We make bench automation and sell it by catalogue to small shops that assemble electronics and appliances. Many of them still drive screws by hand, and we want to offer them an automatic screw fastening machine for the bench.

1. It takes loose M2.5 pan-head screws (JIS B 1111, head 4.5 by 1.7 mm, cross recess no. 1), brings them to the work and tightens them. Torque 0.3 to 1.6 N·m, up to 1,000 rpm.
2. An operator loads one work place while the machine works at a second.
3. Reach: 500 mm across, 400 mm front to back at each place, 150 mm vertically.
4. Axis speed 800 mm/s. One M2.5 x 6 screw every 4 s or faster, placed repeatably within 0.1 mm.
5. Payload: 5 kg at each place, 4 kg on the head.
6. The first work is a housing 100 mm wide and 68 mm high, with screws in its top. Hold it down with at least 60 N.
7. It stands on a bench area 1,100 mm wide by 900 mm deep, moving parts and hoses included. The bench carries 110 kg.
8. Supply: 220 V single-phase, 800 W; air at 0.4 to 0.6 MPa.
9. Indoor assembly rooms, with dust and dropped screws. The enclosure of the mains parts is IP40.
10. After an emergency stop or power failure the head must not drop and the work must stay held.
11. Drives and electrics must be serviceable without taking the head off the machine.
12. 300 machines a year. Catalogue price about 7,500 euros, so parts and labour may cost 3,800.

Our shop has welding, a router, lathes, presses, a laser, 3D printers, saws, press brakes, machining centres and a paint line. Suppliers nearby do castings, mouldings, extrusions, springs, grinding, gears, plating and cable sets.

## Design

**What moves, and how hard**

The head carries 4 kg besides its own slide and screwdriver. I estimate 7 kg hanging on the vertical axis, 12.5 kg moving across, and 9 kg on a loaded work table. All three are to be weighed. The screw needs steady pressure while it sinks, and the work needs 60 N at the lowest air pressure, 0.4 MPa.

**Two tables under a fixed gantry**

A head that moves in all three directions over two fixed nests would have to carry its beam fore and aft. That is about 10 kg of beam and drive on top of 12.5 kg. With 125 N of drive force it accelerates at 125/22.5 = 5.6 m/s², while a 9 kg table reaches 14 m/s². It would also pass over the operator's hands. So the gantry stands still, the head moves in X and Z, and each table has its own Y axis that brings the work to the front.

The tables run 370 mm apart, with the screw presenter between them. The bit reaches 250 - 185 = 65 mm outward from each table's middle, and the housing needs 50. A table 260 long with 400 of travel sweeps 660 mm, which sets the base's depth. The columns stand outside the 800 mm base, so they take no room from the tables.

**Getting the screw to the bit**

Blowing screws through a hose saves the trip to the presenter, but needs a feeder and jaws for each screw. The cost aim favours a bought turntable presenter and a vacuum nozzle. Since the head has no Y motion, the pick-up point must lie on the bit's line. Slots in the stand let the presenter shift about 5 mm either way to meet it.

The nozzle's sprung tip slides 13 mm in the vacuum body. Vacuum draws it inward with about 28 mm² x 0.09 MPa = 2.5 N, and its spring starts at 2.8 N. The 0.3 N between them is no more than a spring's usual tolerance, so it isn't shown that the tip stays out, and the spring must be made stiffer. A seat 4.6 wide and 1.6 deep takes the screw's head and holds it square.

**One belt drive, four times**

A ball screw of 10 mm lead needs 4,800 rpm for 800 mm/s, which a stepper can't give. A 20-tooth pulley of 3 mm pitch moves the belt 60 mm a turn, so 800 rpm is enough. All four axes share one closed-loop NEMA 23 stepper size, pulley, idler and tensioner, which helps the cost. A 1,000-line encoder gives 4,000 counts a turn, or 0.015 mm each.

The motor runs at 1.2 N·m, which is 1.2/0.00955 = 125 N at the belt.

- X: 125/12.5 = 10 m/s², so full speed comes in 80 ms and 32 mm.
- Y: 125/9 = 14 m/s².
- Z: the weight takes 69 N. The other 56 N lifts 7 kg at 8 m/s². The power-off brake holds 2 N·m, or 209 N.

The motor's shaft limits belt tension. On X and Y, at 63 N a run, two runs at rest pull 126 N at 14.5 mm from the flange: 1.83 N·m against the 1.89 rated. The pulley has no hub and the motor wall is only 6 mm, to keep that lever short. On Z the hanging weight adds to the pull, so that belt is set to only 38 N a run.

**Rails, beam and columns**

X and Y each run on two 12 mm rails with four blocks. On X the bit stands 141 mm ahead of the rail seat. If all 12.5 kg hung there, the moment would be 17 N·m, or 120 N a block over the 72 mm between the rails. These blocks carry kilonewtons. Z has one 15 mm rail with two blocks 88 mm apart.

That moment also twists the beam. An open channel would hold the drive, but a closed box behind its web makes the section about 100 times stiffer in torsion. With the box, 17 N·m at mid-span turns it by about 0.05 mrad, which moves the lowered bit 0.02 mm. The box also serves as the cable duct.

The columns are hollow profiles, 44 by 100, each with four M8 screws at the foot and two at the head.

**Pressing without bruising**

A stiff head would need Z to follow the thread exactly. Instead the screwdriver rides on a short rail with 12 mm of float under two springs. They give 8 to 26 N together. With about 14 N of tool weight bit and tip together press with roughly 22 to 40 N.

The screwdriver is bought, with a clutch set from 0.3 to 1.6 N·m. A split collar on its 36 mm nose holds the reaction: 1.6/0.018 = 89 N of friction. A bored shelf centres the driver, and two dowels line up the nozzle arm with it.

**Holding the work**

A 25 mm cylinder pushes up the tail of a lever. At 0.4 MPa it gives 196 N, and the pad gets 196 x 18/50 = 70 N. A link lets the arm swing up and back by 75 degrees, so the housing lifts straight out. The valves are detented and keep their position without power. A power failure can stop the compressor too, and the valves alone would then let the clamp's air run back. So a pilot-operated check valve behind each cylinder shuts that air in until the opening line has pressure. Its button vents the clamp for service, since pulling the air coupling doesn't.

Tables and subplates are phenolic laminate, about half the weight of aluminium, and need no coating. The nest is acetal, which won't mark housings, and is cheap to mill again for other work.

**Making 300 a year**

Long parts with one section are extruded aluminium: base sides, columns, beam, carriages, and the Y beds with their covers. The Y beds alone use 600 x 0.618 = 371 m of profile a year, enough to carry a die. Rail seats are then milled in one set-up, so that both rails lie true. Small blocks and plates are milled from 6061, and the other covers are laser-cut, some of them folded. Moulding tools would not pay at this volume.

**Cables, air and the electrical drawer**

X has a cable chain of 71 mm bend radius on top of the beam, and each table has one of 40 mm on its outer side. The largest moving cable is 8 mm. Supplies, drives, valves and controller sit on a tray that runs in grooves in the base sides. With the console off it draws out forward, on service loops left in the cables.

On an emergency stop the controller brakes the axes while the Z brake falls in. Mains to the motor supply is cut 0.3 s later. X stops from full speed in about 80 ms, well inside that time.

**Building and reaching it**

Base first, then the Y units on their dowels, then columns and beam, squared to Y. The Z unit follows, then the tool holder, built aside. Presenter, tables, air regulator, floor, tray, rear panel and console come last. Each belt is tensioned before its carriage goes on.

The X cover slides sideways past the carriage and bares the tensioner with the head in place. A Y belt is reached by taking off its table and cover, and the motor lifts off with the unit.

**Check against the brief**

1. Torque and speed: met by the bought screwdriver's rating. Screw: its head fits the tip's seat, but carrying it safely needs the stiffer tip spring, and is to be tested. Another head size needs another tip.
2. Loading during work: met, with two independent tables.
3. Reach 500, 400 and 150 mm: met as strokes. Over the presenter and the clamps Z must stop higher.
4. Speed 800 mm/s: met at 800 rpm. Screw time: X moves 0.75 s, Z moves 0.8, pick-up 0.3 and driving 0.8 make about 2.7 s before settling; to be tested. Repeatability 0.1 mm: to be tested.
5. Payloads: met on drive force, with the estimated masses; missed at the Z motor's shaft, which 7 kg can load with up to (2 x 38 + 69) N x 14.5 mm = 2.1 N·m against 1.89. The motors need a higher radial rating, at some cost. It must cover acceleration too, where the X and Y shafts can see up to (2 x 63 + 125) N x 14.5 mm = 3.6 N·m. Which motor of this size carries that, or whether its shaft needs a second bearing, is to be worked out. The bending load on the motors' shafts, in acceleration and with full payload, is to be tested.
6. Clamping: 70 N at 0.4 MPa before friction, against 60; to be tested.
7. Space: met without the guard, 958 mm wide of 1,100 and about 795 deep of 900 with a table's hoses fully back. Mass: estimated at 85 kg from like machines; to be weighed. With 2 x 5 + 4 = 14 kg of payload that makes 99 kg of the bench's 110, which leaves 11 for the guard. Whether a guard can be that light is to be worked out.
8. Air: the regulator's 0.05 to 0.9 MPa covers the 0.4 to 0.6, but whether the ejector draws enough vacuum at 0.4 is to be tested. 800 W: to be tested, since the supplies can deliver 780 W together before losses. With losses that is over 800, so the peak draw must be worked out and the controller must cap it.
9. IP40 of the base: to be tested. Filters have 0.8 mm mesh. Dust and dropped screws: missed at the Y units, whose covers leave a slit 10 mm high along each side. Brush strips must close it.
10. Head and work held: met at rest by the brake, 209 N against 69, and by the clamps' detented valves and check valves. How long a clamp keeps its 60 N once the compressor has stopped is to be tested. Whether the Z belt's teeth hold when the brake falls in during a move is to be tested.
11. Service with the head on: met for motors, tensioners and electrics; missed for the X belt, whose clamp screws lie behind the head's back plate. The clamp must move to where a key reaches its screws with the head on. Where it can stand without costing stroke is to be worked out.
12. Cost: not costed. Parts and labour, guard and stronger motors included, must be added up against the 3,800 euros before release. Shared belt drives, the bought presenter, extrusions and the lack of moulding tools serve it.

Weak spots: at rest the X and Y motor shafts are within 4 % of their rated bending load and Z can pass it, and hard acceleration can exceed it, so belt tension must be measured. In hard acceleration or an emergency stop one run may go briefly slack; whether the teeth hold is to be tested. The bit has only 0.25 mm a side in the nozzle's seal gland. There is no guard or light curtain, so each installation needs a risk assessment. The machine must get a fixed guard round the head and between the places, with an interlocked door for filling the presenter. Each place needs a locked door that opens only when its table and clamp stand still, and keeps them still and the head away until it is shut. Whether all this fits is to be worked out, with only 105 mm of depth left.

The model that follows doesn't have the stronger motors, the moved X belt clamp, the guard with its doors, the stiffer tip spring or the brush strips yet. I hold back its release until all five are in.

design.py (build123d, millimetres) builds the pieces and their assembly, and ends with product, the parts list, where each made piece names the folder of its shop programs. Its other words: bodies: what moves as one, the first standing still; joins: how the copies of a body hold; joints: a tree, each at 0 in the pose drawn; after: joints that move first; stops: copies that meet at the end of a range; loops: pins that close a linkage; couples: gears, screws, belts and cables; springs: their two ends; cables: drawn only; order: each copy with the way it comes from, and how far; show: about six seconds of the product at work; carries: the load of its use; yearly: how many are made in a year; spec: the ratings, loads, sizes and flows of such a product; drives: what moves each axis; tools: tool points with their payload. Part 1 of 4:

FILE: design.py
"""Benchtop twin-table screw fastening robot: X 500, Y 2 x 400, Z 150, one vacuum screwdriver."""

from collections import defaultdict, namedtuple
from contextlib import contextmanager
from itertools import count
from math import asin, ceil, cos, degrees, pi, radians, sin, tan

from build123d import *


CUT = Mode.SUBTRACT
UP, DOWN, LEFT, RIGHT, FRONT, BACK = (0, 0, 1), (0, 0, -1), (-1, 0, 0), (1, 0, 0), (0, -1, 0), (0, 1, 0)


def both(size, middle=0):
    return middle - size, middle + size


def grid(xs, ys, zs=0):
    """Every combination of the given coordinates."""
    xs, ys, zs = (v if isinstance(v, (tuple, list, range)) else [v] for v in (xs, ys, zs))
    return [(x, y, z) for x in xs for y in ys for z in zs]


# ---- Screws (ISO 4762, ISO 7380, ISO 4026; clearance to ISO 273)
PITCH = {3: 0.5, 4: 0.7, 5: 0.8, 6: 1, 8: 1.25}
CORE = {3: 2.5, 4: 3.3, 5: 4.2, 6: 5, 8: 6.8}
CLEAR = {3: 3.4, 4: 4.5, 5: 5.5, 6: 6.6, 8: 9}
COUNTERBORE = {3: 6.2, 4: 7.8, 5: 9.5, 6: 11}
CAP_HEAD = {3: (5.5, 2.5), 4: (7, 3), 5: (8.5, 4), 6: (10, 5), 8: (13, 6)}  # across, key
BUTTON_HEAD = {3: (5.7, 2), 4: (7.6, 2.5), 5: (9.5, 3)}
CLINCH = {3: (4.2, 6.3, 1.5), 4: (5.4, 7.9, 2)}  # self-clinching nuts: hole, across, high
DOWEL_D, DOWEL_L, DOWEL_SEAT, DOWEL_SLIP, DOWEL_TIGHT = 6, 16, 6.03, 6.2, 5.97
LEAD_IN, WASHER_T, POCKET_R = 0.4, 0.8, 5.5

# ---- Base: y = 0 is the console's top edge
BASE_W, BASE_H, BASE_REAR, FOOT_H, FOOT_D = 800, 150, 660, 20, 44
BASE_TOP = FOOT_H + BASE_H
SHEET, SEAM, RELIEF = 1.5, 0.5, 2
DECK_W, DECK_T, DECK_TOP, DECK_FRONT = 760, 10, 165, 14
DECK_L = BASE_REAR - SHEET - DECK_FRONT
SIDE_WALL, SIDE_RIM, DECK_LEDGE, FLOOR_LEDGE = 8, 20, 40, 55
SIDE_RIBS = (40, 90)
RUNWAY_Z, RUNWAY_RIB, RUNWAY_TOP, RUNWAY_GROOVE = 10, (-48, -29), 15, (7, 2.6)  # in which the tray slides
DECK_SCREWS = (60, 195, 330, 440, 600)
FLOOR_SCREWS = both(380), (20, 320, 620)
FEET = both(365), (70, 570)
FLOOR_W, FLOOR_FRONT, FLOOR_LIP, FLOOR_LIP_W = 780, -87, 9, 680
FLOOR_VENTS, FLOOR_VENT, FLOOR_FILTER = range(-130, 131, 20), (60, 8), (300, 80, 1.5)
REAR_DECK_SCREWS = (-280, 0, 280)
FAN_AT, FAN_SIZE, FAN_T, FAN_SCREWS, FAN_FILTER_T = (0, 68), 80, 25, (both(35.75), both(35.75)), 3  # 80 mm fan
INLET_AT, INLET_CUTOUT, INLET_HOLES = (290, 75), (28, 48), 40  # IEC 60320 C14 module
REAR_EARTH, DECK_EARTH, SIDE_EARTH = (335, 75), (185, 360), (250, SIDE_RIBS[1])

# ---- Console
SLOPE, CONSOLE_RUN, CONSOLE_R, CONSOLE_EDGE_R = 56, 75, 25, 3
SLOPE_L = (CONSOLE_RUN - SHEET + SHEET * sin(radians(SLOPE))) / cos(radians(SLOPE))
CONSOLE_TAB, CONSOLE_SCREW, CONSOLE_LIP, CONSOLE_EARTH = 26, 15, 12, 65
PANEL_ROW = -70
SCREEN, SCREEN_CUTOUT, SCREEN_GLASS = (204, 120), (180, 102), (142, 78)
SCREEN_SCREWS = both(96), both(40)
BUTTONS_X, STOP_X, BUTTON_D = (-330, -255, -180, 162, 223, 284), 351, 22  # 22 mm devices, IEC 60947-5-1
RESET_X = BUTTONS_X[3]

# ---- Electrical tray, a drawer behind the console
TRAY_W, TRAY_L, TRAY_H, TRAY_T, TRAY_FLANGE, TRAY_Y = 680, 460, 14, 2, 26, 320
TRAY_TOP = FOOT_H + RUNWAY_Z + TRAY_H
TRAY_EARS, TRAY_TAB, TRAY_SCREWS, TRAY_POST_D = 716, 20, (both(280), -328), 7.1
LOOP_X, LOOP_Y, LOOP_Z, LOOP_PITCH, LOOP_LAYERS = (295, 349), (50, 290), 121, 7, 4  # the cables' service loop on each side
Case = namedtuple("Case", "w l h places")
CASES = {
    "Motor supply": Case(225, 124, 41, [(200, 0)]),
    "Logic supply": Case(129, 97, 30, [(125, -165)]),
    "Tool supply": Case(110, 80, 45, [(-262, 0)]),
    "Controller": Case(180, 110, 32, [(-65, -165)]),
    "Stepper drive": Case(98, 76, 34, [(x, 160) for x in (-240, -100, 100, 240)]),
    "Valve island": Case(78, 70, 22, [(268, -165)]),
    "Ejector": Case(70, 20, 36, [(268, -95)]),
}
CASE_EAR, CASE_EAR_T, PLUG_PITCH, PLUG_H = 7, 2, 15, 8
VALVES_X, VALVE_PORTS, VALVE_COIL = (-28, -8, 12), both(10), 31
VALVE_COILS = grid(VALVES_X[:2], both(VALVE_COIL)) + grid(VALVES_X[2], VALVE_COIL)
DIN_AT, DIN_L, DIN_SCREWS = (-58, 0), 264, both(126)  # top-hat rail 35 x 7.5, EN 60715
DIN_MODULES = {
    "Safety relay": Case(23, 90, 58, [-108.5]),
    "Contactor": Case(45, 76, 52, [-74, -28.5]),
    "Terminal strip": Case(70, 50, 34, [29.5]),
    "Fuse block": Case(56, 70, 44, [93]),
}
BOARD, BOARD_AT, BOARD_HOLES, BOARD_LIFT = (90, 64, 1.6), (-255, -165), (both(40), both(27)), 6
BOARD_SUPPLY, BOARD_INPUTS, BOARD_OUTPUTS = (-24, -25), (16, -25), grid(range(-30, 31, 12), 25)

# ---- Belt drive of all four axes: x runs along the stroke toward the motor, z rises from the rails' seat
MOTOR_SIZE, MOTOR_HOLES, MOTOR_PILOT, MOTOR_FLANGE = 57, 47.14, 38.1, 5  # NEMA 23
MOTOR_L, ENCODER_L, BRAKE_L, SHAFT_D, SHAFT_L, SHAFT_FLAT = 80, 20, 35, 8, 24, 3.5
SOCKET_AT, PLUG_L, MOTOR_LEADS = (MOTOR_SIZE / 2 + 11, -MOTOR_L - 3), 12, {"power": (6, -9), "encoder": (4, 9), "brake": (3, 0)}  # cable, place
PILOT_HOLE, MOTOR_WALL, MOTOR_POCKET = 38.5, 6, 60
# The X and Y belts are set to 63 N a run. The Z belt is set to 38 N before the slide is fitted, whose weight then adds to the pull on the motor's shaft
TEETH, BELT_PITCH, BELT_T, BELT_Z = 20, 3, 1.2, (1, 16)  # HTD 3M, 15 wide
PULLEY_R, PULLEY_Z, FLANGE_R, SET_SCREW_L = 9.2, (-0.5, 17.5), 11.5, 4
BELT_MIDDLE, SET_SCREWS = sum(BELT_Z) / 2, ((RIGHT, SHAFT_FLAT), (BACK, SHAFT_D / 2))
BELT_BACK = PULLEY_R + BELT_T
Guide = namedtuple("Guide", "w h pitch sink block_w block_l block_h under holes thread")
MGN12 = Guide(12, 8, 25, 4.5, 27, 45.4, 13, 3, (20, 20), 3.5)
MGN15 = Guide(15, 10, 40, 4.5, 32, 42.1, 16, 4, (20, 25), 4)
RAIL_SINK, RAIL_PLAY = 1, 1  # a rail lies in a milled groove, against one wall
CARRIAGE_L, CARRIAGE_Z, BLOCKS_AT, BLOCK_SINK, OVERRUN = 100, (13, 21), both(26), 3, 10
OVERTRAVEL = 5  # from each end of the stroke, the controller's limit, to the buffer; the home switch trips 2 into it
TUNNEL_W, TUNNEL_TOP, BRIDGE_W, BRIDGE_TOP, COVER_Z = 24, 19, 44, 26, 28
JAW_L, JAW_T, JAW_Z, JAW_EARS, JAW_WINDOW = 26, 11, (1, 25), 52, 32
JAW_SCREWS, GRIP_SCREWS, GRIP_T = (both(21.5), 16.5), (both(8), 21.5), 5
IDLER_W, IDLER_FOOT, IDLER_FOOT_H, IDLER_BACK, IDLER_NOSE = 23, (-33, -13), 8.5, 6, 6.5
IDLER_FORK, IDLER_CHEEK, IDLER_POCKET = (-1, 18), 4, ((-20, 15), 27, 6)
IDLER_PIN_D, IDLER_PIN_L, IDLER_SLEEVE = 5, 26, (8, 18.8)
IDLER_SCREWS, IDLER_SLOT, LUG_AT, LUG_T, JACK_Z = (-26, both(7)), 5, -40, 8, IDLER_FOOT_H / 2
BUFFER_D, BUFFER_H, BUFFER_STUD, BUFFER_Z = 16, {"Buffer": 16, "Z buffer": 10}, 6, 18
STOP_BLOCK, STOP_FOOT_H, STOP_SCREWS = (12, 26, BUFFER_Z + BUFFER_D / 2), 10.5, both(9)
FLAG_SCREWS, FLAG_BLADE, FLAG_REACH = (-6, (-5, 2)), 8, 16
SWITCH_AT, SWITCH_SCREWS, SWITCH_LEAD, LEAD_HOLE = 18, (28, both(3.5, FLAG_BLADE)), (44, FLAG_BLADE), 8.5
Drive = namedtuple("Drive", "stroke drawn motor idler side stops home buffer", defaults=["Buffer"])

# ---- Y units
Y_STROKE, Y_APART, Y_MIDDLE, Y_AHEAD = 400, 370, 344, 14  # bed and table stand ahead of stroke and saddle
Y_W, Y_L, Y_BED_T, Y_TOP, Y_END_T = 146, 618, 6, 30, 6
Y_SEAT = DECK_TOP + Y_BED_T
Y_ENDS, Y_BED_ENDS = both((Y_STROKE + CARRIAGE_L) / 2), both(Y_L / 2, -Y_AHEAD)
Y_RAILS, Y_RAIL_L = both(36), Y_STROKE + CARRIAGE_L + 2 * OVERRUN
Y_BED_SCREWS, Y_BED_DOWELS = ((-270, 0, 270), both(65)), (both(135), 65)
Y_BED_PORT, Y_COVER_PORT = (55, 2), (69, 26)
Y_DRIVE = Drive(Y_STROKE, -Y_STROKE / 2, 258.5, -274, 1, grid(Y_ENDS, Y_RAILS[0]), Pos(Y_ENDS[0], Y_RAILS[1]) * Rot(0, 0, 180))
SADDLE_W, RISER_T, SADDLE_TOP = 176, 12, 45

# ---- Tables and fixtures, about the table's middle
TABLE, TABLE_Y = (184, 260, 10), Y_MIDDLE + Y_DRIVE.drawn - Y_AHEAD
RISERS, TABLE_SCREWS = both((SADDLE_W - RISER_T) / 2), both(35)  # with a dowel between each pair
SUBPLATE_W, SUBPLATE_Y, SUBPLATE_T = 156, (-88, 128), 12
FIXTURE_SCREWS, FIXTURE_DOWELS = (both(66), (-72, 108)), (both(66), -50)  # four M5, and two dowels ISO 2338 6 m6
NEST_H, NEST_FLOOR, NEST_R = 52, 14, 5.5
NEST_FRONT, NEST_REAR = (96, (-80, -62)), (108, (62, 84))
NEST_SIDES, NEST_LUGS, NEST_KEY = (50, 74), ((-32, -10), (28, 54)), ((-25, 1), 44)
NEST_SCREWS, WORK_H = (both(36), (-71, 73)), 68  # a dowel stands between each pair of screws
CLAMP_Y, CLAMP_BODY, CLAMP_SCREWS, CLAMP_PORTS = 107, (42, 40, 63), (both(15), both(14)), (12, 28)
CLAMP_CHECK = 20, 14, (4, 36)  # the check valve between the cylinder and its elbows
CLAMP_PIVOT, CLAMP_ROD, CLAMP_PIN_Z, CLAMP_PIN_D, CLAMP_TONGUE, CLAMP_STROKE = -14, 4, 93, 5, 8, 22
CLAMP_LEVER, CLAMP_PIN_GRIP = CLAMP_ROD - CLAMP_PIVOT, 20.2
LINK_L, LINK_W, FORK_W = CLAMP_STROKE, 10, CLAMP_TONGUE + 0.4
CLAMP_SWING = 2 * degrees(asin(LINK_L / 2 / CLAMP_LEVER))  # 75 degrees: open, arm and pad stand 15 behind the pocket
CLIP_GROOVE, CLIP_T = (4, 0.75), 0.7  # DIN 6799
ARM_W, ARM_H, ARM_REACH, ARM_TAIL, PAD_T, PAD_AT = 20, 16, 60, (24, 11), 6, -50  # the pad holds work 66 to 72 high, with 70 N at 0.4 MPa
POST_X, POST_Y, POST_L, POST_H, TUBE_LOOP = 79, 106, 28, 40, 332
POST_W, POST_PORTS, POST_PORT_Y, POST_PORT_Z, POST_SCREWS = 28, (7, 21), -4, 30, (6.5, both(8))
CHAIN_COVER_Y, CHAIN_COVER_T, CHAIN_COVER_TAB, CHAIN_COVER_SCREWS = (-60, 24), 1, (9, 2), (POST_W / 2, (5, 11))

# ---- Cable chains: the lower run starts at the bend's middle and lies along -x
Chain = namedtuple("Chain", "w h wall r bend lower upper end screws")
X_CHAIN, X_CHAIN_AT = Chain(50, 28, 4, 71, 5, 10, 4, 30, both(17)), (238, 519)
Y_CHAIN, Y_CHAIN_AT = Chain(24, 18, 3, 40, 5, 10, 3, 22, both(5.5)), (307, 152)
CHAIN_SCREW, CHAIN_LIFT, CHAIN_RELIEF = 7, 0.5, 0.7
Y_CHAIN_HOLE, GROMMET_HOLE = 450, 20

# ---- Gantry
COLUMN, COLUMN_Y, COLUMN_WALLS = (44, 100), 515, (5, 18)
COLUMN_BOLTS, COLUMN_BOLTS_Z, COLUMN_DOWEL = both(39), (23, 111), -13
DUCT_D, DUCT_Z, DUCT_X, DUCT_Y, DUCT_OUT = 25, 65, 419, 519, -280
COLUMN_X = (BASE_W + COLUMN[0]) / 2
GANTRY_W, BEAM_H, BEAM_Z, BEAM_END_T, BEAM_COVER_T = BASE_W + 2 * COLUMN[0], 120, 612, 10, 3
BEAM_L, COLUMN_H = GANTRY_W - 2 * BEAM_END_T, BEAM_Z - BEAM_H / 2 - FOOT_H
X_SEAT = COLUMN_Y - COLUMN[1] / 2 + BEAM_COVER_T + COVER_Z
BEAM_BACK = X_SEAT - COLUMN_Y - COLUMN[1] / 2
BEAM_WALL, BEAM_WEB, BEAM_REAR_WALL, SLIT, SLIT_L = 6.5, 8, 3, 5, 796
BEAM_PORTS = [(y, -BEAM_WEB / 2) for y in both(45)] + [(y, -42) for y in both(55)]
BEAM_COVER_SCREWS = both(20)
BEAM_CAP, BEAM_CAP_SCREWS = (64, 97, 2), (both(16), 0)
CHAIN_TRAY_X, CHAIN_TRAY_T, CHAIN_TRAY_SCREWS, CHAIN_TRAY_EDGE = (-245, 378), 3, (-120, 120, 360), 37
X_STROKE, X_BELT_LINE, X_RAILS = 500, 8, both(36)
X_ENDS, X_RAIL_L = both((X_STROKE + CARRIAGE_L) / 2), X_STROKE + CARRIAGE_L + 2 * OVERRUN
X_DRIVE = Drive(X_STROKE, 0, 483, -322.5, -1, grid(X_ENDS, X_RAILS[0] - X_BELT_LINE), Pos(X_ENDS[0], X_RAILS[1] - X_BELT_LINE) * Rot(0, 0, 180))
X_NECK, X_PAD, X_PAD_Z, X_PAD_DOWELS = (49.3, 52.8), 62, (32, 42), (25, both(56.5))
X_PAD_SCREWS = grid((-12, 40), 56) + grid(both(45), -56)
MOUNT_T, MOUNT_Y, MOUNT_FRONT, MOUNT_SCREWS = 9, (-22.5, 54.5), 23, ((-12, 26), (-20, -58))
MOTOR_DUCT = (405, X_BELT_LINE, BEAM_BACK)  # the X motor's plugs lie free behind the beam
BELT_WINDOW = (X_BELT_LINE - 14, X_BELT_LINE + 19), (0.2, 18.5)
END_BOX_W, END_BOX_Z, END_BOX_SCREWS = 61, (-116, 25), (15, 45)

# ---- Head, seen from the front: x from the bit, y up from the back plate's lower edge, z forward from its face
HEAD_Z, Z_PLATE_X, Z_PLATE_L, Z_PLATE_T = 495, (-65.5, 51.5), 392, 12
Z_SEAT = X_SEAT - X_PAD_Z[1] - Z_PLATE_T
Z_SPARE_HOLES = {5: grid(both(45), 83), 3: grid(-45, 32)}
Z_STROKE, Z_BELT_AT = 150, (-33, 253)  # takes the bit down to the nest's floor
Z_RAIL_AT, Z_RAIL_L, Z_BLOCKS = (6, 161), 300, (192, 280)
Z_GROOVE = MGN15.block_h - CARRIAGE_Z[0]
SLIDE_W, SLIDE_Y, SLIDE_NECK, SLIDE_EAR = 84, (2, 117), (-21, 24), (308, 331)
SLIDE_TONGUE, SLIDE_RIB, SLIDE_RELIEF = (14, 356), (262, 27), 4
Z_BELT = Pos(*Z_BELT_AT) * Rot(0, 0, 90)
Z_STOPS = [(y - Z_BELT_AT[1], Z_BELT_AT[0] - x, 0) for x, y in ((38, SLIDE_EAR[0] - Z_STROKE), (3, SLIDE_TONGUE[1]))]
Z_DRIVE = Drive(Z_STROKE, Z_STROKE / 2, 109, -108.5, -1, Z_STOPS, Pos(SLIDE_EAR[1] - Z_BELT_AT[1], -66), "Z buffer")
Z_COVER_Z, Z_COVER_FOOT, Z_COVER_NOTCH, Z_COVER_SCREWS = 54, 8, 126, (30, 150, 270)
HOOD_L, HOOD_H, HOOD_SCREWS, HOOD_GLAND = 170, 100, (299, 324), (10, 336.5)
X_BRACKET_X, X_BRACKET_SCREWS, BRACKET_T = (27, 50), (39, (288, 300)), 3
BRACKET_R = 2 * BRACKET_T  # inner radius of the bends in S355
X_BRACKET_TOP = BEAM_Z + BEAM_H / 2 + CHAIN_TRAY_T + 2 * X_CHAIN.r - HEAD_Z
TUBE_HOLE = (44, 378)
FLOAT, FLOAT_RAIL_Y, FLOAT_RAIL_L, FLOAT_BLOCK_Y = 12, 65, 70, 58
FLOAT_Z = CARRIAGE_Z[1] + MGN12.block_h
PLATE_T, FLOAT_SHOULDER, SPRING_BAR_Y, SPRING_BAR_SCREWS = 8, 71, (107, 117), both(16)
SPRINGS_X, FLOAT_SPRING = both(30), (8, 0.8, 41, 14)
SLEEVE_D, SLEEVE_WALL, SLEEVE_L = 6, 0.8, SPRING_BAR_Y[1] - FLOAT_SHOULDER
TOOL_PLATE_Y, TOOL_SCREWS, FILTER_AT = (1, 65), grid(both(32), 41) + grid(both(19), 8), (36, 10)

# ---- Screwdriver and nozzle, about the bit; heights above the bench
BIT_Y = 355
TOOL_REACH = Z_SEAT - FLOAT_Z - 2 * PLATE_T - BIT_Y
SHELF_Z, SHELF_W, SHELF_SCREWS = 526, 48, both(18)
COLLAR_Z, COLLAR_T, COLLAR_W, COLLAR_R, COLLAR_EAR, COLLAR_GAP = 548, 10, 74, 23, 8, 1
COLLAR_SCREWS, CRADLE_SCREWS = both(30), both(15)
DRIVER_Z, NOSE_D, NECK_D, NOSE_L, DRIVER_L = SHELF_Z + PLATE_T, 36, 24, 57, 250
LEVER_Z, LEVER_BOSS, LEVER_TURN, BOOT_L = (122, 200), 228, -30, 45
BIT_D, BIT_L, BIT_TIP, BIT_SLIM = 4, 125, 393, (3, 88)
NOZZLE_Z, NOZZLE_FOOT, NOZZLE_ARM, NOZZLE_ARM_SCREWS, PINCH_X, PINCH_SLIT = 447, (44, 15), (28, (19, 29)), (both(4.5), 24), -16.5, 1.5
NOZZLE_DOWEL_D, NOZZLE_DOWEL_L, NOZZLE_DOWEL_SEAT, NOZZLE_DOWELS = 3, 10, 3.03, (both(10.5), NOZZLE_ARM_SCREWS[1])
VACUUM_D, VACUUM_SPIGOT, VACUUM_L, VACUUM_BORE, VACUUM_FLOOR, VACUUM_PORT = 22, 16, 42, 11, 10, 24
GLAND_THREAD, GLAND_L, GLAND_RELIEF, GLAND_HEAD, SEAL_GROOVE = 12, 7, (10.4, 2), 3, (6.5, (-5.5, -3.5))  # M12 x 1
GLAND_TAPPED, GLAND_BORE = GLAND_L + 2, 4.5
TIP_D, TIP_WALL, TIP_PLAY, TIP_L, TIP_SEAT = 6, 1.2, 0.04, 67, (4.6, 1.6)  # the seat takes the 4.5 x 1.7 head of a screw M2.5, JIS B 1111
TIP_COLLAR, TIP_TRAVEL, TIP_SPRING = 4, 13, (8.5, 0.6, 28, 6.5)  # the bit comes 10 out of the mouth; the spring keeps the tip out against the vacuum
TIP_SPRING_L = VACUUM_L - GLAND_L - WASHER_T - VACUUM_FLOOR - TIP_COLLAR
DRIVER_CABLE, FERRITE_AT, FERRITE_WAY = 8, (-21, 365, 918), (-0.4, 0.2, 0.92)
DRIVER_ARCH = (-72, 700, 840), (-85, 565, 900, 120), (-77, 460, 1000, 45)  # corners and radii of the free cable

# ---- Presenter and air service
STAND_W, STAND_Y, STAND_L, STAND_T, SLED_T = 150, 430, 230, 12, 10
STAND_POSTS, STAND_POST_D, STAND_POST_H, STAND_POST_THREAD = (both(23), both(92)), 12, 44, 12
SLED_SCREWS, PRESENTER_SCREWS = (both(55), both(50)), (both(55), both(80))
PRESENTER_W, PRESENTER_Y, PRESENTER_H, PRESENTER_STEP, PLINTH_H = 146, (-95, 110), 188, (-38, 94), 23
PRESENTER_Z = DECK_TOP + STAND_POST_H + STAND_T + SLED_T
PRESENTER_HOLE = (-50, 600)
COUNTER_AT, COUNTER_BODY, COUNTER_CLIPS, SENSORS_X, SENSOR_H, SEPARATOR_T = (31, PRESENTER_STEP[0], 158), (46, (0, 15), 34), (48, (2, 15), 12), both(33), 10, 3
COUNTER_WINDOW, COUNTER_GLASS = (38, (-3, -2), (-5, 15)), (40, (-2, -1), (-6, 16))
REGULATOR_AT, REGULATOR_NECK, REGULATOR_PORT, REGULATOR_OUT = (441, 400, 156), 36, -19, 44
REGULATOR_SCREWS, AIR_HOLE = (both(28), -34), 12

# ---- Grommets: hole, wall, and place and size of each cable on which a membrane seals
Y_CHAIN_LINES, MEMBRANE = ((0, 4), (5, 4), (-5, 3)), (-7, -4)
GROMMETS = {"Deck grommet": (GROMMET_HOLE, DECK_T, *Y_CHAIN_LINES), "Presenter grommet": (GROMMET_HOLE, DECK_T, (0, 6)),
            "Y grommet": (LEAD_HOLE, Y_BED_T + DECK_T, (0, 3)), "Side grommet": (AIR_HOLE, SIDE_WALL, (0, 8)),
            "Column grommet": (DUCT_D, SIDE_WALL + COLUMN_WALLS[0]), "Beam grommet": (DUCT_D, BEAM_WALL), "Motor grommet": (DUCT_D, BEAM_REAR_WALL),
            "X grommet": (LEAD_HOLE, BEAM_WEB), "Z grommet": (LEAD_HOLE, Z_PLATE_T)}


# ================================================================ features

def span(size):
    """A pair of limits, or a width about zero."""
    return sorted(size) if isinstance(size, (tuple, list)) else both(size / 2)


def facing(at, way):
    return Location(Plane(origin=at, z_dir=way))


def block(x, y, z, mode=Mode.ADD):
    limits = [span(v) for v in (x, y, z)]
    with Locations(tuple(low for low, _ in limits)):
        Box(*(high - low for low, high in limits), align=Align.MIN, mode=mode)


def rods(points, way, d, length, mode=Mode.ADD):
    with Locations(*(facing(p, way) for p in points)):
        Cylinder(d / 2, length, align=(Align.CENTER, Align.CENTER, Align.MIN), mode=mode)


def holes(points, way, d, depth):
    rods(points, way, d, depth, CUT)


def outline(plane, corners):
    """A sketch through corners (a, b) or (a, b, radius)."""
    with BuildSketch(plane) as sketch:
        Polygon(*(c[:2] for c in corners), align=None)
        for a, b, r in (c for c in corners if len(c) > 2 and c[2]):
            fillet(sketch.vertices().sort_by_distance((a, b, 0))[0], r)
    return sketch.sketch


def rectangle(a, b, r=0):
    (a0, a1), (b0, b1) = span(a), span(b)
    return [(a0, b0, r), (a1, b0, r), (a1, b1, r), (a0, b1, r)]


def hexagon(flats):
    return [(flats / 3 ** 0.5 * cos(k * pi / 3), flats / 3 ** 0.5 * sin(k * pi / 3)) for k in range(6)]


def symmetric(half):
    return half + [(-c[0], *c[1:]) for c in reversed(half)]


def prism(axis, corners, length, mode=Mode.ADD):
    """An outline extruded along X (drawn in y, z), Y (x, z) or Z (x, y)."""
    low, high = span(length)
    plane, way = {"X": (Plane.YZ.offset(low), RIGHT), "Y": (Plane.XZ.offset(-low), BACK), "Z": (Plane.XY.offset(low), UP)}[axis]
    extrude(outline(plane, corners), high - low, dir=way, mode=mode)


def turned(corners, mode=Mode.ADD):
    """A half section (radius, z) revolved about Z."""
    revolve(outline(Plane.XZ, corners), Axis.Z, mode=mode)


def beside(line, distance):
    """The mitred line that runs to the left of this one."""
    ways = [(Vector(*b[:2]) - Vector(*a[:2])).normalized() for a, b in zip(line, line[1:])]
    shifts = [(a + b) * (distance / (1 + a.dot(b))) for a, b in zip(ways[:1] + ways, ways + ways[-1:])]
    return [(p[0] - s.Y, p[1] + s.X) for p, s in zip(line, shifts)]


def folded(axis, line, t, length):
    """Sheet of thickness t to the left of a line; each corner is a bend, of inner radius t unless it names one."""
    near, far = [p[:2] for p in line], beside(line, t)
    for k, (a, b, c) in enumerate(zip(line, line[1:], line[2:]), 1):
        r = b[2] if len(b) > 2 else t
        left = (b[0] - a[0]) * (c[1] - b[1]) > (b[1] - a[1]) * (c[0] - b[0])
        near[k], far[k] = (*near[k], r + t * left), (*far[k], r + t * (not left))
    prism(axis, near + far[::-1], length)


def blind(points, way, d, depth, core, beyond):
    """Holes finished to d, in a drilled hole that runs on and ends in the drill's point."""
    with BuildPart(mode=Mode.PRIVATE) as hole:
        turned([(0, 0), (d / 2, 0), (d / 2, depth), (core / 2, depth), (core / 2, depth + beyond), (0, depth + beyond + 0.3 * core)])
    with Locations(*(facing(p, way) for p in points)):
        add(hole.part, mode=CUT)


def tapped(points, way, size, depth):
    blind(points, way, size, depth, CORE[size], 3 * PITCH[size])


def lead_ins(points, way, d):
    """Chamfers at the mouths of bores."""
    with Locations(*(facing(p, way) for p in points)):
        Cone(d / 2 + LEAD_IN, d / 2 - LEAD_IN, 2 * LEAD_IN, align=(Align.CENTER, Align.CENTER, Align.MIN), mode=CUT)


def seats(points, way, d, depth):
    holes(points, way, d, depth)
    lead_ins(points, way, d)


def screw_holes(points, way, size, depth, sink=0):
    holes(points, way, CLEAR[size], depth)
    if sink:
        holes(points, way, COUNTERBORE[size], sink)


def slots(points, length, width, depth, angle=0, plane=Plane.XY):
    """Round-ended slots, cut from the plane along its normal."""
    with BuildSketch(plane) as sketch:
        with Locations(*(p[:2] for p in points)):
            SlotOverall(length, width, rotation=angle)
    extrude(sketch.sketch, depth, mode=CUT)


def pocket(x, y, depth):
    with BuildPart(mode=Mode.PRIVATE) as room:
        prism("Z", rectangle(x, y, POCKET_R), (-depth, 0))
    add(room.part, mode=CUT)


def dowel_seats(points, way, d, depth):
    blind(points, way, d, depth, round(d - 0.2, 1), 0.5)
    lead_ins(points, way, d)


def locating_holes(points, way, depth):
    """One dowel places the piece, the other turns it by a slot."""
    placing, turning = points
    seats([placing], way, DOWEL_SEAT, depth)
    slots([turning], DOWEL_D + 3, DOWEL_D + 0.1, way[2] * depth, 90 * (placing[0] == turning[0]), Plane.XY.offset(turning[2]))


def rail_holes(guide, length):
    number = int((length - 15) // guide.pitch) + 1
    return [(k - (number - 1) / 2) * guide.pitch for k in range(number)]


def rail_seats(rails, length, wall):
    """Grooves and threads for a pair of MGN12 rails."""
    with Locations(*grid(0, rails)):
        pocket(length + MGN12.w, (-MGN12.w / 2, MGN12.w / 2 + RAIL_PLAY), RAIL_SINK)
    holes(grid(rail_holes(MGN12, length), rails), DOWN, 3, wall)


def block_seats(rails, stock):
    """A carriage's two faced pads, with the screw holes of four MGN12H blocks."""
    with Locations(*grid(0, rails, CARRIAGE_Z[0])):
        block(CARRIAGE_L, MGN12.block_w, (-RAIL_SINK - stock, 0))
    screw_holes(block_screws(MGN12, BLOCKS_AT, rails, CARRIAGE_Z[1]), DOWN, 3, PLATE_T + RAIL_SINK, BLOCK_SINK + RAIL_SINK)


def block_screws(guide, xs, ys, z):
    return [(x + a, y + b, z) for x, y, _ in grid(xs, ys) for a, b, _ in grid(both(guide.holes[0] / 2), both(guide.holes[1] / 2))]


def motor_screws(x, z):
    return grid(both(MOTOR_HOLES / 2, x), both(MOTOR_HOLES / 2), z)


def motor_seat(x):
    holes(grid(x, 0), DOWN, PILOT_HOLE, MOTOR_WALL)
    holes(motor_screws(x, 0), DOWN, 4, MOTOR_WALL)


def buffer_to_buffer(drive):
    return both(drive.stroke / 2 + OVERTRAVEL, -drive.drawn)


def stop_places(drive):
    """The two stop blocks, each with its buffer toward the carriage."""
    return [Pos(*at) * Rot(0, 0, turn) * Pos(OVERTRAVEL + BUFFER_H[drive.buffer] + STOP_BLOCK[0] / 2, 0) for at, turn in zip(drive.stops, (180, 0))]


def drive_seats(drive, wall):
    """Room for the idler's fork, threads for it, the jack lug, stop blocks and home switch, and the way for the switch's lead."""
    with Locations((drive.idler, 0)):
        pocket(*IDLER_POCKET)
    holes(grid((drive.idler + IDLER_SCREWS[0], drive.idler + LUG_AT), IDLER_SCREWS[1]), DOWN, 4, wall)
    with Locations(*stop_places(drive)):
        holes(grid(0, STOP_SCREWS), DOWN, 4, wall)
    with Locations(drive.home):
        holes(grid(*SWITCH_SCREWS), DOWN, 3, wall)
        holes(grid(*SWITCH_LEAD), DOWN, LEAD_HOLE, wall)


def flag_place(drive):
    """The home flag, from the middle of the belt jaw."""
    return Pos(drive.stroke / 2 * (1 if drive.home.position.X < 0 else -1), 0, CARRIAGE_Z[1]) * drive.home


def carriage_seats(drive, top):
    """Screw holes for the belt jaw, and threads for the home flag."""
    screw_holes(grid(JAW_SCREWS[0], drive.side * JAW_SCREWS[1], top), DOWN, 4, top - CARRIAGE_Z[0], top - CARRIAGE_Z[1])
    with Locations(flag_place(drive)):
        holes(grid(*FLAG_SCREWS), DOWN, 3, PLATE_T + RAIL_SINK)


def chain_pitch(chain):
    return 2 * chain.r * sin(pi / 2 / chain.bend)


def chain_ends(chain):
    """Where the screws of the fixed and the moving end stand."""
    return [CHAIN_SCREW - chain.end - links * chain_pitch(chain) for links in (chain.lower, chain.upper)]


def chain_bends(chain, shift=0):
    """The angle at each pivot, from the fixed end on, when the moving end has gone so far toward the bend and both runs lie straight."""
    pitch, middle, length = chain_pitch(chain), chain.lower + chain.bend / 2, chain.bend
    for _ in range(30):
        headings = [pi * min(max((k + 0.5 - middle) / length + 0.5, 0), 1) for k in range(chain.lower + chain.bend + chain.upper)]
        length *= 2 * chain.r / pitch / sum(map(sin, headings))
        middle += (chain.lower - chain.upper + shift / pitch - sum(map(cos, headings))) / 2
    return [degrees(b - a) for a, b in zip([0, *headings], [*headings, pi])]


def case_screws(case, x=0, y=0, z=0):
    return grid(both(case.w / 2 + CASE_EAR, x), y, z)


SLOPE_PLANE = Plane(origin=(0, 0, 0), x_dir=RIGHT, z_dir=(0, -sin(radians(SLOPE)), cos(radians(SLOPE))))
REAR_SCREWS = grid(both(BASE_W / 2 - SIDE_WALL), SIDE_RIBS) + grid(REAR_DECK_SCREWS, DECK_TOP - DECK_T / 2 - FOOT_H)


# ================================================================ base

def base_side():
    """The right-hand side profile, from its outer, lower front corner."""
    ledge = DECK_TOP - DECK_T - FOOT_H
    with BuildPart() as part:
        block((-SIDE_WALL, 0), (0, DECK_L), (0, BASE_H))
        block((-SIDE_RIM, 0), (0, DECK_L), (ledge, BASE_H))
        for width, z in [(DECK_LEDGE, ledge - SIDE_WALL), *((SIDE_RIM, z - SIDE_WALL / 2) for z in SIDE_RIBS)]:
            block((-width, 0), (0, DECK_L), (z, z + SIDE_WALL))
        block((-FLOOR_LEDGE, 0), (0, DECK_L), (SHEET, RUNWAY_Z))
        block(RUNWAY_RIB, (0, DECK_L), (RUNWAY_Z, RUNWAY_TOP))
        with Locations((RUNWAY_RIB[0], 0, RUNWAY_Z)):
            block((0, RUNWAY_GROOVE[0]), (0, DECK_L), (0, RUNWAY_GROOVE[1]), CUT)
        fillet(part.edges().filter_by(Axis.Y).group_by(Axis.Z)[-1], 2)
        screw_holes(grid(0, DECK_SCREWS, ledge + DECK_T / 2), LEFT, 5, SIDE_RIM)
        holes(grid(FLOOR_SCREWS[0][1] - BASE_W / 2, FLOOR_SCREWS[1], SHEET), UP, 4, RUNWAY_Z - SHEET)
        holes(grid(FEET[0][1] - BASE_W / 2, FEET[1], SHEET), UP, 8, RUNWAY_TOP - SHEET)
        with Locations((0, COLUMN_Y - DECK_FRONT)):
            screw_holes(grid(0, COLUMN_BOLTS, COLUMN_BOLTS_Z), LEFT, 8, SIDE_WALL)
            holes([(0, 0, DUCT_Z)], LEFT, DUCT_D, SIDE_WALL)
        screw_holes(grid(0, CONSOLE_SCREW, SIDE_RIBS), LEFT, 4, SIDE_RIM)
        tapped(grid(-SIDE_RIM, *SIDE_EARTH), RIGHT, 4, 10)
        tapped(grid(-SIDE_WALL, DECK_L, SIDE_RIBS), FRONT, 4, 10)
    return part.part


def make_left_side():
    with BuildPart() as part:
        add(base_side())
        mirror(about=Plane.YZ, mode=Mode.REPLACE)
    return part.part


def make_right_side():
    with BuildPart() as part:
        add(base_side())
        with Locations((0, REGULATOR_AT[1] - DECK_FRONT, REGULATOR_AT[2] - FOOT_H)):
            holes(grid(0, *REGULATOR_SCREWS), LEFT, 4, SIDE_WALL)
            holes([(0, REGULATOR_OUT, REGULATOR_PORT)], LEFT, AIR_HOLE, SIDE_WALL)
    return part.part


def make_deck():
    """Each Y unit lifts off with its motor, which hangs through an opening."""
    with BuildPart() as part:
        block(DECK_W, (0, DECK_L), (-DECK_T, 0))
        for x, way in zip(both(DECK_W / 2), (RIGHT, LEFT)):
            tapped(grid(x, DECK_SCREWS, -DECK_T / 2), way, 5, 12)
        tapped(grid(REAR_DECK_SCREWS, DECK_L, -DECK_T / 2), FRONT, 4, 10)
        holes(grid(*DECK_EARTH), DOWN, 4, DECK_T)
        with Locations((0, -DECK_FRONT)):
            with Locations(*(Pos(x, Y_MIDDLE) * Rot(0, 0, 90) for x in both(Y_APART / 2))):
                holes(grid(*Y_BED_SCREWS), DOWN, 5, DECK_T)
                seats(grid(*Y_BED_DOWELS), DOWN, DOWEL_SEAT, DECK_T)
                with Locations((Y_DRIVE.motor, 0)):
                    pocket((-SOCKET_AT[0] - PLUG_L - 2.5, MOTOR_POCKET / 2), MOTOR_POCKET, DECK_T)
                with Locations(Y_DRIVE.home):
                    holes(grid(*SWITCH_LEAD), DOWN, LEAD_HOLE, DECK_T)
            with Locations(*grid(both(Y_CHAIN_AT[0]), 0)):
                holes(grid(Y_CHAIN.screws, Y_CHAIN_AT[1] - chain_ends(Y_CHAIN)[0]), DOWN, 3, DECK_T)
                holes(grid(0, Y_CHAIN_HOLE), DOWN, GROMMET_HOLE, DECK_T)
            holes(grid(*PRESENTER_HOLE), DOWN, GROMMET_HOLE, DECK_T)
            with Locations((0, STAND_Y)):
                screw_holes(grid(*STAND_POSTS), DOWN, 5, DECK_T)
    return part.part


def make_console_panel():
    """Its rear lip bears on the deck's front edge, and keeps dropped screws out of the base."""
    corner = CONSOLE_R / cos(radians(SLOPE))
    with BuildPart() as part:
        folded("X", [(DECK_FRONT, 0), (0, 0, CONSOLE_EDGE_R), (-SLOPE_L * cos(radians(SLOPE)), -SLOPE_L * sin(radians(SLOPE)))], SHEET, BASE_W)
        block(DECK_W, (DECK_FRONT - 3 * SHEET, DECK_FRONT), (-SHEET, 0), CUT)
        folded("X", [(DECK_FRONT, -CONSOLE_LIP), (DECK_FRONT, 0), (DECK_FRONT / 2, 0)], SHEET, DECK_W - 2 * RELIEF)
        with BuildSketch(SLOPE_PLANE):
            with Locations(*grid(both(BASE_W / 2), -SLOPE_L)):
                Rectangle(2 * CONSOLE_R, 2 * corner)
            with Locations(*grid(both(BASE_W / 2 - CONSOLE_R), corner - SLOPE_L)):
                Ellipse(CONSOLE_R, corner, mode=CUT)
            with Locations((0, PANEL_ROW)):
                RectangleRounded(*SCREEN_CUTOUT, 2)
                with Locations(*grid(*SCREEN_SCREWS)):
                    Circle(CLEAR[3] / 2)
                with Locations(*grid((*BUTTONS_X, STOP_X), 0)):
                    Circle(BUTTON_D / 2 + 0.2)
        extrude(amount=-SHEET, mode=CUT)
    return part.part


def make_console_skirt():
    """Lip, round corners and cheeks in one strip; its tabs reach inside the base sides."""
    def under(y):
        return y * tan(radians(SLOPE)) - SHEET / cos(radians(SLOPE))

    x, tab, middle = BASE_W / 2, BASE_W / 2 - SIDE_RIM, CONSOLE_R - CONSOLE_RUN
    with BuildPart() as part:
        folded("Z", symmetric([(-tab, DECK_FRONT + CONSOLE_TAB), (-tab, DECK_FRONT - 1), (-x, DECK_FRONT - 1), (-x, -CONSOLE_RUN, CONSOLE_R - SHEET)]), SHEET, (-BASE_H, 0))
        for z in ((-BASE_H, SIDE_RIBS[0] - 15 - BASE_H), (SIDE_RIBS[1] + 15 - BASE_H, 0)):
            block(2 * (tab + SHEET), (0, 2 * CONSOLE_TAB), z, CUT)
        prism("X", [(middle, under(middle)), (SHEET * tan(radians(SLOPE / 2)), -SHEET, CONSOLE_EDGE_R), (CONSOLE_TAB, -SHEET), (CONSOLE_TAB, 1), (middle, 1)], BASE_W + 2, CUT)
        block(BASE_W - 2 * CONSOLE_R, (-CONSOLE_RUN - 1, middle), (under(SHEET - CONSOLE_RUN), 1), CUT)
        for side in (-1, 1):
            sections = []
            for turn in map(radians, range(0, 91, 10)):
                low = under(middle - (CONSOLE_R - SHEET * sin(turn)) * sin(turn))
                corners = rectangle(both(4, CONSOLE_R), (low, 1))
                sections.append(Face(Wire.make_polygon([(side * (x - CONSOLE_R + r * cos(turn)), middle - r * sin(turn), z) for r, z, _ in corners])))
            loft(sections, mode=CUT)
        block(BASE_W, (DECK_FRONT - 1 - 3 * SHEET, DECK_FRONT), (-BASE_H, SHEET + SEAM - BASE_H), CUT)  # passes over the floor
        with Locations((0, DECK_FRONT + CONSOLE_SCREW, -BASE_H)):
            holes(grid(-x, 0, SIDE_RIBS), RIGHT, CLINCH[4][0], BASE_W)
            holes(grid(tab, 0, CONSOLE_EARTH), LEFT, 4, SHEET)
    return part.part


def make_floor():
    """Its front follows the inside of the console's skirt."""
    front, rear, slit, cheek, deep = FLOOR_FRONT, DECK_L - SEAM, FLOOR_LIP_W / 2 + RELIEF, BASE_W / 2 - SHEET - SEAM, 3 * SHEET
    with BuildPart() as part:
        folded("X", [(front, FLOOR_LIP), (front, 0), (rear, 0), (rear, FLOOR_LIP)], SHEET, FLOOR_LIP_W)
        prism("Z", symmetric([(slit, front + deep), (slit, front), (cheek, front, CONSOLE_R - SHEET - SEAM), (cheek, -SEAM, 1), (FLOOR_W / 2, -SEAM, 1),
                              (FLOOR_W / 2, rear, 2), (slit, rear), (slit, rear - deep)]), (0, SHEET))
        screw_holes(grid(*FLOOR_SCREWS), UP, 4, SHEET)
        screw_holes(grid(*FEET), UP, 8, SHEET)
        with Locations((0, TRAY_Y - DECK_FRONT)):
            holes(grid(*TRAY_SCREWS), UP, TRAY_POST_D, SHEET)
        slots(grid(FLOOR_VENTS, 0), *FLOOR_VENT, SHEET, 90)
    return part.part


def make_tray():
    """Its four ears run in the base's sides. With the console off and the screws out of its two tongues, it draws out forward onto the bench."""
    edge, flange = TRAY_L / 2 + TRAY_FLANGE, (-TRAY_H, TRAY_T - TRAY_H)
    with BuildPart() as part:
        folded("X", symmetric([(-edge, -TRAY_H), (-TRAY_L / 2, -TRAY_H), (-TRAY_L / 2, -TRAY_T)]), TRAY_T, TRAY_W)
        for side, x in zip((-1, 1), TRAY_SCREWS[0]):
            prism("Z", rectangle(TRAY_EARS, (side * (edge - TRAY_TAB), side * edge), 5), flange)
            prism("Z", rectangle(both(TRAY_TAB / 2, x), (TRAY_SCREWS[1] - TRAY_TAB / 2, TRAY_TAB / 2 - edge), 5), flange)
        screw_holes(grid(*TRAY_SCREWS, -TRAY_H), UP, 4, TRAY_T)
        holes([p for case in CASES.values() for at in case.places for p in case_screws(case, *at)], DOWN, CLINCH[4][0], TRAY_T)
        with Locations(DIN_AT):
            holes(grid(DIN_SCREWS, 0), DOWN, CLINCH[4][0], TRAY_T)
        with Locations(BOARD_AT):
            holes(grid(*BOARD_HOLES), DOWN, CLINCH[3][0], TRAY_T)
    return part.part


def make_rear_panel():
    """Seen from inside the base."""
    with BuildPart() as part:
        prism("Z", rectangle(BASE_W, (0, BASE_H), 2), (-SHEET, 0))
        screw_holes(REAR_SCREWS, DOWN, 4, SHEET)
        with Locations(FAN_AT):
            screw_holes(grid(*FAN_SCREWS), DOWN, 4, SHEET)
        for y in range(-32, 33, 8):
            slots([(FAN_AT[0], FAN_AT[1] + y)], round(2 * (38 ** 2 - y ** 2) ** 0.5), 5, -SHEET)
        with Locations(INLET_AT):
            block(*INLET_CUTOUT, (-SHEET, 0), CUT)
            holes(grid(both(INLET_HOLES / 2), 0), DOWN, CLINCH[3][0], SHEET)
        holes(grid(*REAR_EARTH), DOWN, 4, SHEET)
    return part.part


def make_regulator_bracket():
    wall = BASE_W / 2 - REGULATOR_AT[0]
    with BuildPart() as part:
        folded("Y", [(23, BRACKET_T), (wall, BRACKET_T, BRACKET_R), (wall, REGULATOR_SCREWS[1] - 8)], BRACKET_T, 70)
        holes(grid(0, 0), UP, REGULATOR_NECK + 0.5, BRACKET_T)
        screw_holes(grid(wall, *REGULATOR_SCREWS), RIGHT, 4, BRACKET_T)
    return part.part


def make_valve_board():
    with BuildPart() as part:
        block(*BOARD[:2], (0, BOARD[2]))
        holes(grid(*BOARD_HOLES), UP, 3.2, BOARD[2])
    return part.part


# ================================================================ pieces that the four belt drives share

def make_idler_block():
    """A fork that holds the idler's pin at both ends. The pin is set with a medium retaining compound, and is pushed out to change the belt."""
    (rear, front), (low, high) = IDLER_FOOT, IDLER_FORK
    under, top, back, heel = low - IDLER_CHEEK, high + IDLER_CHEEK, front - IDLER_BACK, front - IDLER_BACK / 2
    with BuildPart() as part:
        prism("Y", [(rear, 0), (heel, 0), (heel, under), (IDLER_NOSE, under), (IDLER_NOSE, top), (heel, top), (heel, high), (back, high),
                    (back, IDLER_FOOT_H), (rear, IDLER_FOOT_H)], IDLER_W)
        block((front, IDLER_NOSE), IDLER_W, IDLER_FORK, CUT)
        slots(grid(*IDLER_SCREWS), IDLER_SLOT + CLEAR[4], CLEAR[4], IDLER_FOOT_H)
        seats(grid(0, 0, top), DOWN, IDLER_PIN_D + 0.03, top - under)
        tapped([(rear, 0, JACK_Z)], RIGHT, 4, 12)
    return part.part


def make_jack_lug():
    with BuildPart() as part:
        block(LUG_T, IDLER_W, (0, IDLER_FOOT_H))
        screw_holes(grid(0, IDLER_SCREWS[1]), UP, 4, IDLER_FOOT_H)
        screw_holes([(-LUG_T / 2, 0, JACK_Z)], RIGHT, 4, LUG_T)
    return part.part


def make_stop_block():
    """Its post holds a buffer in line with the carriage's end face; its foot's rear corners clear the tips of the motor's screws."""
    l, w, h = STOP_BLOCK
    with BuildPart() as part:
        block(l, w, (0, STOP_FOOT_H))
        chamfer(part.edges().filter_by(Axis.Z).group_by(Axis.X)[-1], (w - BUFFER_D) / 2)
        block(l, BUFFER_D, (0, h))
        screw_holes(grid(0, STOP_SCREWS, h), DOWN, 4, h, h - STOP_FOOT_H)
        holes([(-l / 2, 0, BUFFER_Z)], RIGHT, 4, l)
    return part.part


def make_belt_jaw():
    """Lies on the belt's back, and so keeps its teeth in the grip's grooves; the screws clamp on the step above the belt."""
    back = BELT_BACK + JAW_T
    with BuildPart() as part:
        prism("Z", symmetric([(JAW_L / 2, BELT_BACK), (JAW_EARS / 2, BELT_BACK + 2), (JAW_EARS / 2, back)]), (JAW_Z[0], CARRIAGE_Z[0]))
        block(JAW_L, (BELT_BACK, back), JAW_Z)
        block(JAW_L, (PULLEY_R, back), (BELT_Z[1] + 1, JAW_Z[1]))
        holes(grid(*JAW_SCREWS, JAW_Z[0]), UP, 4, CARRIAGE_Z[0] - JAW_Z[0])
        screw_holes(grid(GRIP_SCREWS[0], back, GRIP_SCREWS[1]), FRONT, 3, back - PULLEY_R, 5)
    return part.part


def make_belt_grip():
    """Its grooves take eight teeth of the HTD 3M belt."""
    with BuildPart() as part:
        block(JAW_L, (PULLEY_R - GRIP_T, PULLEY_R), JAW_Z)
        slots(grid([(k - 3.5) * BELT_PITCH for k in range(8)], 7), 20, 2, 1.2, 90, Plane.XZ.offset(-PULLEY_R))
        holes(grid(GRIP_SCREWS[0], PULLEY_R, GRIP_SCREWS[1]), FRONT, 3, GRIP_T)
    return part.part


def make_home_flag():
    with BuildPart() as part:
        folded("X", [(-10, 0), (FLAG_BLADE - 0.5, 0), (FLAG_BLADE - 0.5, -12)], 1, (3, FLAG_REACH))
        block((-11, 3), (-10, FLAG_BLADE - 2), (0, 1))
        screw_holes(grid(*FLAG_SCREWS), UP, 3, 1)
    return part.part

# ================================================================ Y units, tables and fixtures

def make_y_bed():
    edge, (port, port_z) = Y_W / 2, Y_BED_PORT
    with BuildPart() as part:
        prism("X", symmetric([(edge, -Y_BED_T), (edge, 12, 1), (edge - 3, 12, 1), (edge - 3, 0), (port + 4.5, 0), (port + 4.5, 6.5, 1), (port - 4.5, 6.5, 1), (port - 4.5, 0)]), Y_BED_ENDS)
        rail_seats(Y_RAILS, Y_RAIL_L, Y_BED_T)
        screw_holes(grid(*Y_BED_SCREWS), DOWN, 5, Y_BED_T)
        locating_holes(grid(*Y_BED_DOWELS), DOWN, Y_BED_T)
        motor_seat(Y_DRIVE.motor)
        drive_seats(Y_DRIVE, Y_BED_T)
        for x, way in zip(Y_BED_ENDS, (RIGHT, LEFT)):
            tapped(grid(x, both(port), port_z), way, 4, 12)
    return part.part


def make_y_cover():
    edge, (port, port_z) = Y_W / 2, Y_COVER_PORT
    with BuildPart() as part:
        prism("X", symmetric([(port - 4, COVER_Z - 0.5, 2), (port - 4, port_z - 4, 1), (edge, port_z - 4, 1), (edge, Y_TOP, 2)]), Y_L)
        for x, way in zip(both(Y_L / 2), (RIGHT, LEFT)):
            tapped(grid(x, both(port), port_z), way, 3, 8)
    return part.part


def make_y_end_plate():
    with BuildPart() as part:
        prism("Z", symmetric([(Y_W / 2, -Y_BED_T), (Y_W / 2, Y_TOP, 2)]), (0, Y_END_T))
        screw_holes(grid(both(Y_BED_PORT[0]), Y_BED_PORT[1], Y_END_T), DOWN, 4, Y_END_T, 3.5)
        screw_holes(grid(both(Y_COVER_PORT[0]), Y_COVER_PORT[1]), UP, 3, Y_END_T)
    return part.part


def make_y_saddle(stock=0):
    """Pads and risers are extruded with stock, and faced."""
    (low, high), edge, top = CARRIAGE_Z, SADDLE_W / 2, SADDLE_TOP + stock
    with BuildPart() as part:
        prism("X", symmetric([(TUNNEL_W / 2, TUNNEL_TOP, 1), (TUNNEL_W / 2, low), (edge, low, 1), (edge, top), (edge - RISER_T, top), (edge - RISER_T, high, 1),
                              (BRIDGE_W / 2, high), (BRIDGE_W / 2, BRIDGE_TOP)]), CARRIAGE_L)
        prism("Z", rectangle(JAW_WINDOW, (3, BRIDGE_W / 2 + 0.5), 3.5), (low, BRIDGE_TOP), CUT)
        block_seats(Y_RAILS, stock)
        carriage_seats(Y_DRIVE, BRIDGE_TOP)
        tapped(grid(TABLE_SCREWS, RISERS, top), DOWN, 5, 13)
        dowel_seats(grid(0, RISERS, top), DOWN, DOWEL_SEAT, DOWEL_L / 2)
    return part.part


def make_table():
    """Drilled for a chain post on either side."""
    with BuildPart() as part:
        prism("Z", rectangle(*TABLE[:2], 2), (0, TABLE[2]))
        with Locations((0, Y_AHEAD)):
            screw_holes(grid(RISERS, TABLE_SCREWS, TABLE[2]), DOWN, 5, TABLE[2], 5)
        locating_holes(grid(RISERS, Y_AHEAD), UP, TABLE[2])
        holes(grid(*FIXTURE_SCREWS), UP, 5, TABLE[2])
        seats(grid(*FIXTURE_DOWELS, TABLE[2]), DOWN, DOWEL_SEAT, TABLE[2])
        screw_holes(grid(both(POST_X + POST_SCREWS[0]), [POST_Y + y for y in POST_SCREWS[1]]), UP, 4, TABLE[2])
    return part.part


def make_subplate():
    with BuildPart() as part:
        prism("Z", rectangle(SUBPLATE_W, SUBPLATE_Y, 2), (0, SUBPLATE_T))
        screw_holes(grid(*FIXTURE_SCREWS, SUBPLATE_T), DOWN, 5, SUBPLATE_T, 6)
        locating_holes(grid(*FIXTURE_DOWELS), UP, SUBPLATE_T)
        locating_holes(grid(0, NEST_SCREWS[1], SUBPLATE_T), DOWN, SUBPLATE_T)
        screw_holes(grid(*NEST_SCREWS), UP, 5, SUBPLATE_T, 6)
        with Locations((0, CLAMP_Y)):
            screw_holes(grid(*CLAMP_SCREWS), UP, 5, SUBPLATE_T, 6)
    return part.part


def make_nest():
    """A cross-shaped floor with a wall at each end and two lugs on each side, which locate the work."""
    (front_w, front), (rear_w, rear), (inner, outer), (key, key_y) = NEST_FRONT, NEST_REAR, NEST_SIDES, NEST_KEY
    first, last = NEST_LUGS[0][0], NEST_LUGS[1][1]
    with BuildPart() as part:
        prism("Z", symmetric([(front_w / 2, front[0], 2), (front_w / 2, first, NEST_R), (outer, first, 2), (outer, last, 2), (rear_w / 2, last, NEST_R), (rear_w / 2, rear[1], 2)]), (0, NEST_H))
        pocket = [(outer + 1, front[1]), (outer + 1, first), (inner, first, 2), (inner, NEST_LUGS[0][1], 2), (outer + 1, NEST_LUGS[0][1]), (outer + 1, NEST_LUGS[1][0]),
                  (inner, NEST_LUGS[1][0], 2), (inner, key_y, NEST_R), (inner - 10, key_y, 2), (inner - 10, rear[0], NEST_R)]
        nose = [(key[1], rear[0], NEST_R), (key[1], key_y, 2), (key[0], key_y, 2), (key[0], rear[0], NEST_R)]
        prism("Z", pocket + nose + symmetric(pocket)[len(pocket):], (NEST_FLOOR, NEST_H), CUT)
        tapped(grid(*NEST_SCREWS), UP, 5, 12)
        dowel_seats(grid(0, NEST_SCREWS[1]), UP, DOWEL_TIGHT, DOWEL_L / 2)
    return part.part


def make_clamp_arm():
    """About the link's pin; link and piston rod stand in its forked tail."""
    (tail, tail_h), taper = ARM_TAIL, CLAMP_LEVER - ARM_H / 2
    with BuildPart() as part:
        prism("X", [(-ARM_REACH, -ARM_H / 2), (taper, -ARM_H / 2), (tail, -tail_h / 2, 4.5), (tail, tail_h / 2, 4.5), (taper, ARM_H / 2), (-ARM_REACH, ARM_H / 2, 4)], ARM_W)
        prism("Z", rectangle(FORK_W, (1 - LINK_W, tail + 5), 3.5), ARM_H, CUT)
        seats(grid(ARM_W / 2, (0, CLAMP_LEVER)), LEFT, CLAMP_PIN_D + 0.03, ARM_W)
        tapped([(0, PAD_AT, -ARM_H / 2)], UP, 4, 8)
    return part.part


def make_clamp_link():
    """From its pin in the cylinder's head. It stands upright when the work is clamped, and leans back as the arm opens."""
    with BuildPart() as part:
        with BuildSketch(Plane.YZ):
            with Locations((0, LINK_L / 2)):
                SlotCenterToCenter(LINK_L, LINK_W, rotation=90)
        extrude(amount=CLAMP_TONGUE / 2, both=True)
        seats(grid(CLAMP_TONGUE / 2, 0, (0, LINK_L)), LEFT, CLAMP_PIN_D + 0.03, CLAMP_TONGUE)
    return part.part


def make_right_chain_post():
    """Carries the chain's moving end, and passes the clamp's two air lines from its back to its top."""
    shelf = DECK_TOP + 2 * Y_CHAIN.r - Y_SEAT - SADDLE_TOP - TABLE[2]
    chain = Y_CHAIN_AT[0] - Y_APART / 2 - POST_X, Y_CHAIN_AT[1] - chain_ends(Y_CHAIN)[1] - TABLE_Y - POST_Y
    with BuildPart() as part:
        block((0, POST_W), POST_L, (0, POST_H))
        block((0, chain[0] + Y_CHAIN.w / 2), POST_L, (shelf - 6, shelf))
        tapped(grid(*POST_SCREWS), UP, 4, 12)
        tapped(grid(*CHAIN_COVER_SCREWS, POST_H), DOWN, 3, 6)
        with Locations(chain):
            holes(grid(Y_CHAIN.screws, 0, shelf), DOWN, 3, 6)
        blind(grid(POST_PORTS, POST_PORT_Y, POST_H), DOWN, 5, 6, CORE[5], 8)
        blind(grid(POST_PORTS, POST_L / 2, POST_PORT_Z), FRONT, 5, 6, CORE[5], 15)
        holes(grid(POST_PORTS, -POST_L / 2, POST_PORT_Z), BACK, 2.5, 2)
    return part.part


def make_left_chain_post():
    with BuildPart() as part:
        add(make_right_chain_post())
        mirror(about=Plane.YZ, mode=Mode.REPLACE)
    return part.part


def make_chain_cover():
    """Lies on the post and over the chain's moving end; the left one is turned over."""
    (inner, outer), (front, rear), (tab_x, tab_y) = both(Y_CHAIN.w / 2, Y_CHAIN_AT[0] - Y_APART / 2 - POST_X), CHAIN_COVER_Y, CHAIN_COVER_TAB
    with BuildPart() as part:
        prism("Z", [(inner, front, 2), (outer, front, 2), (outer, rear, 2), (inner, rear, 2), (inner, POST_L / 2 + 1, 2), (tab_x, POST_L / 2 + 1, 2), (tab_x, tab_y, 2), (inner, tab_y, 2)], CHAIN_COVER_T)
        screw_holes(grid(*CHAIN_COVER_SCREWS, -CHAIN_COVER_T / 2), UP, 3, CHAIN_COVER_T)
    return part.part
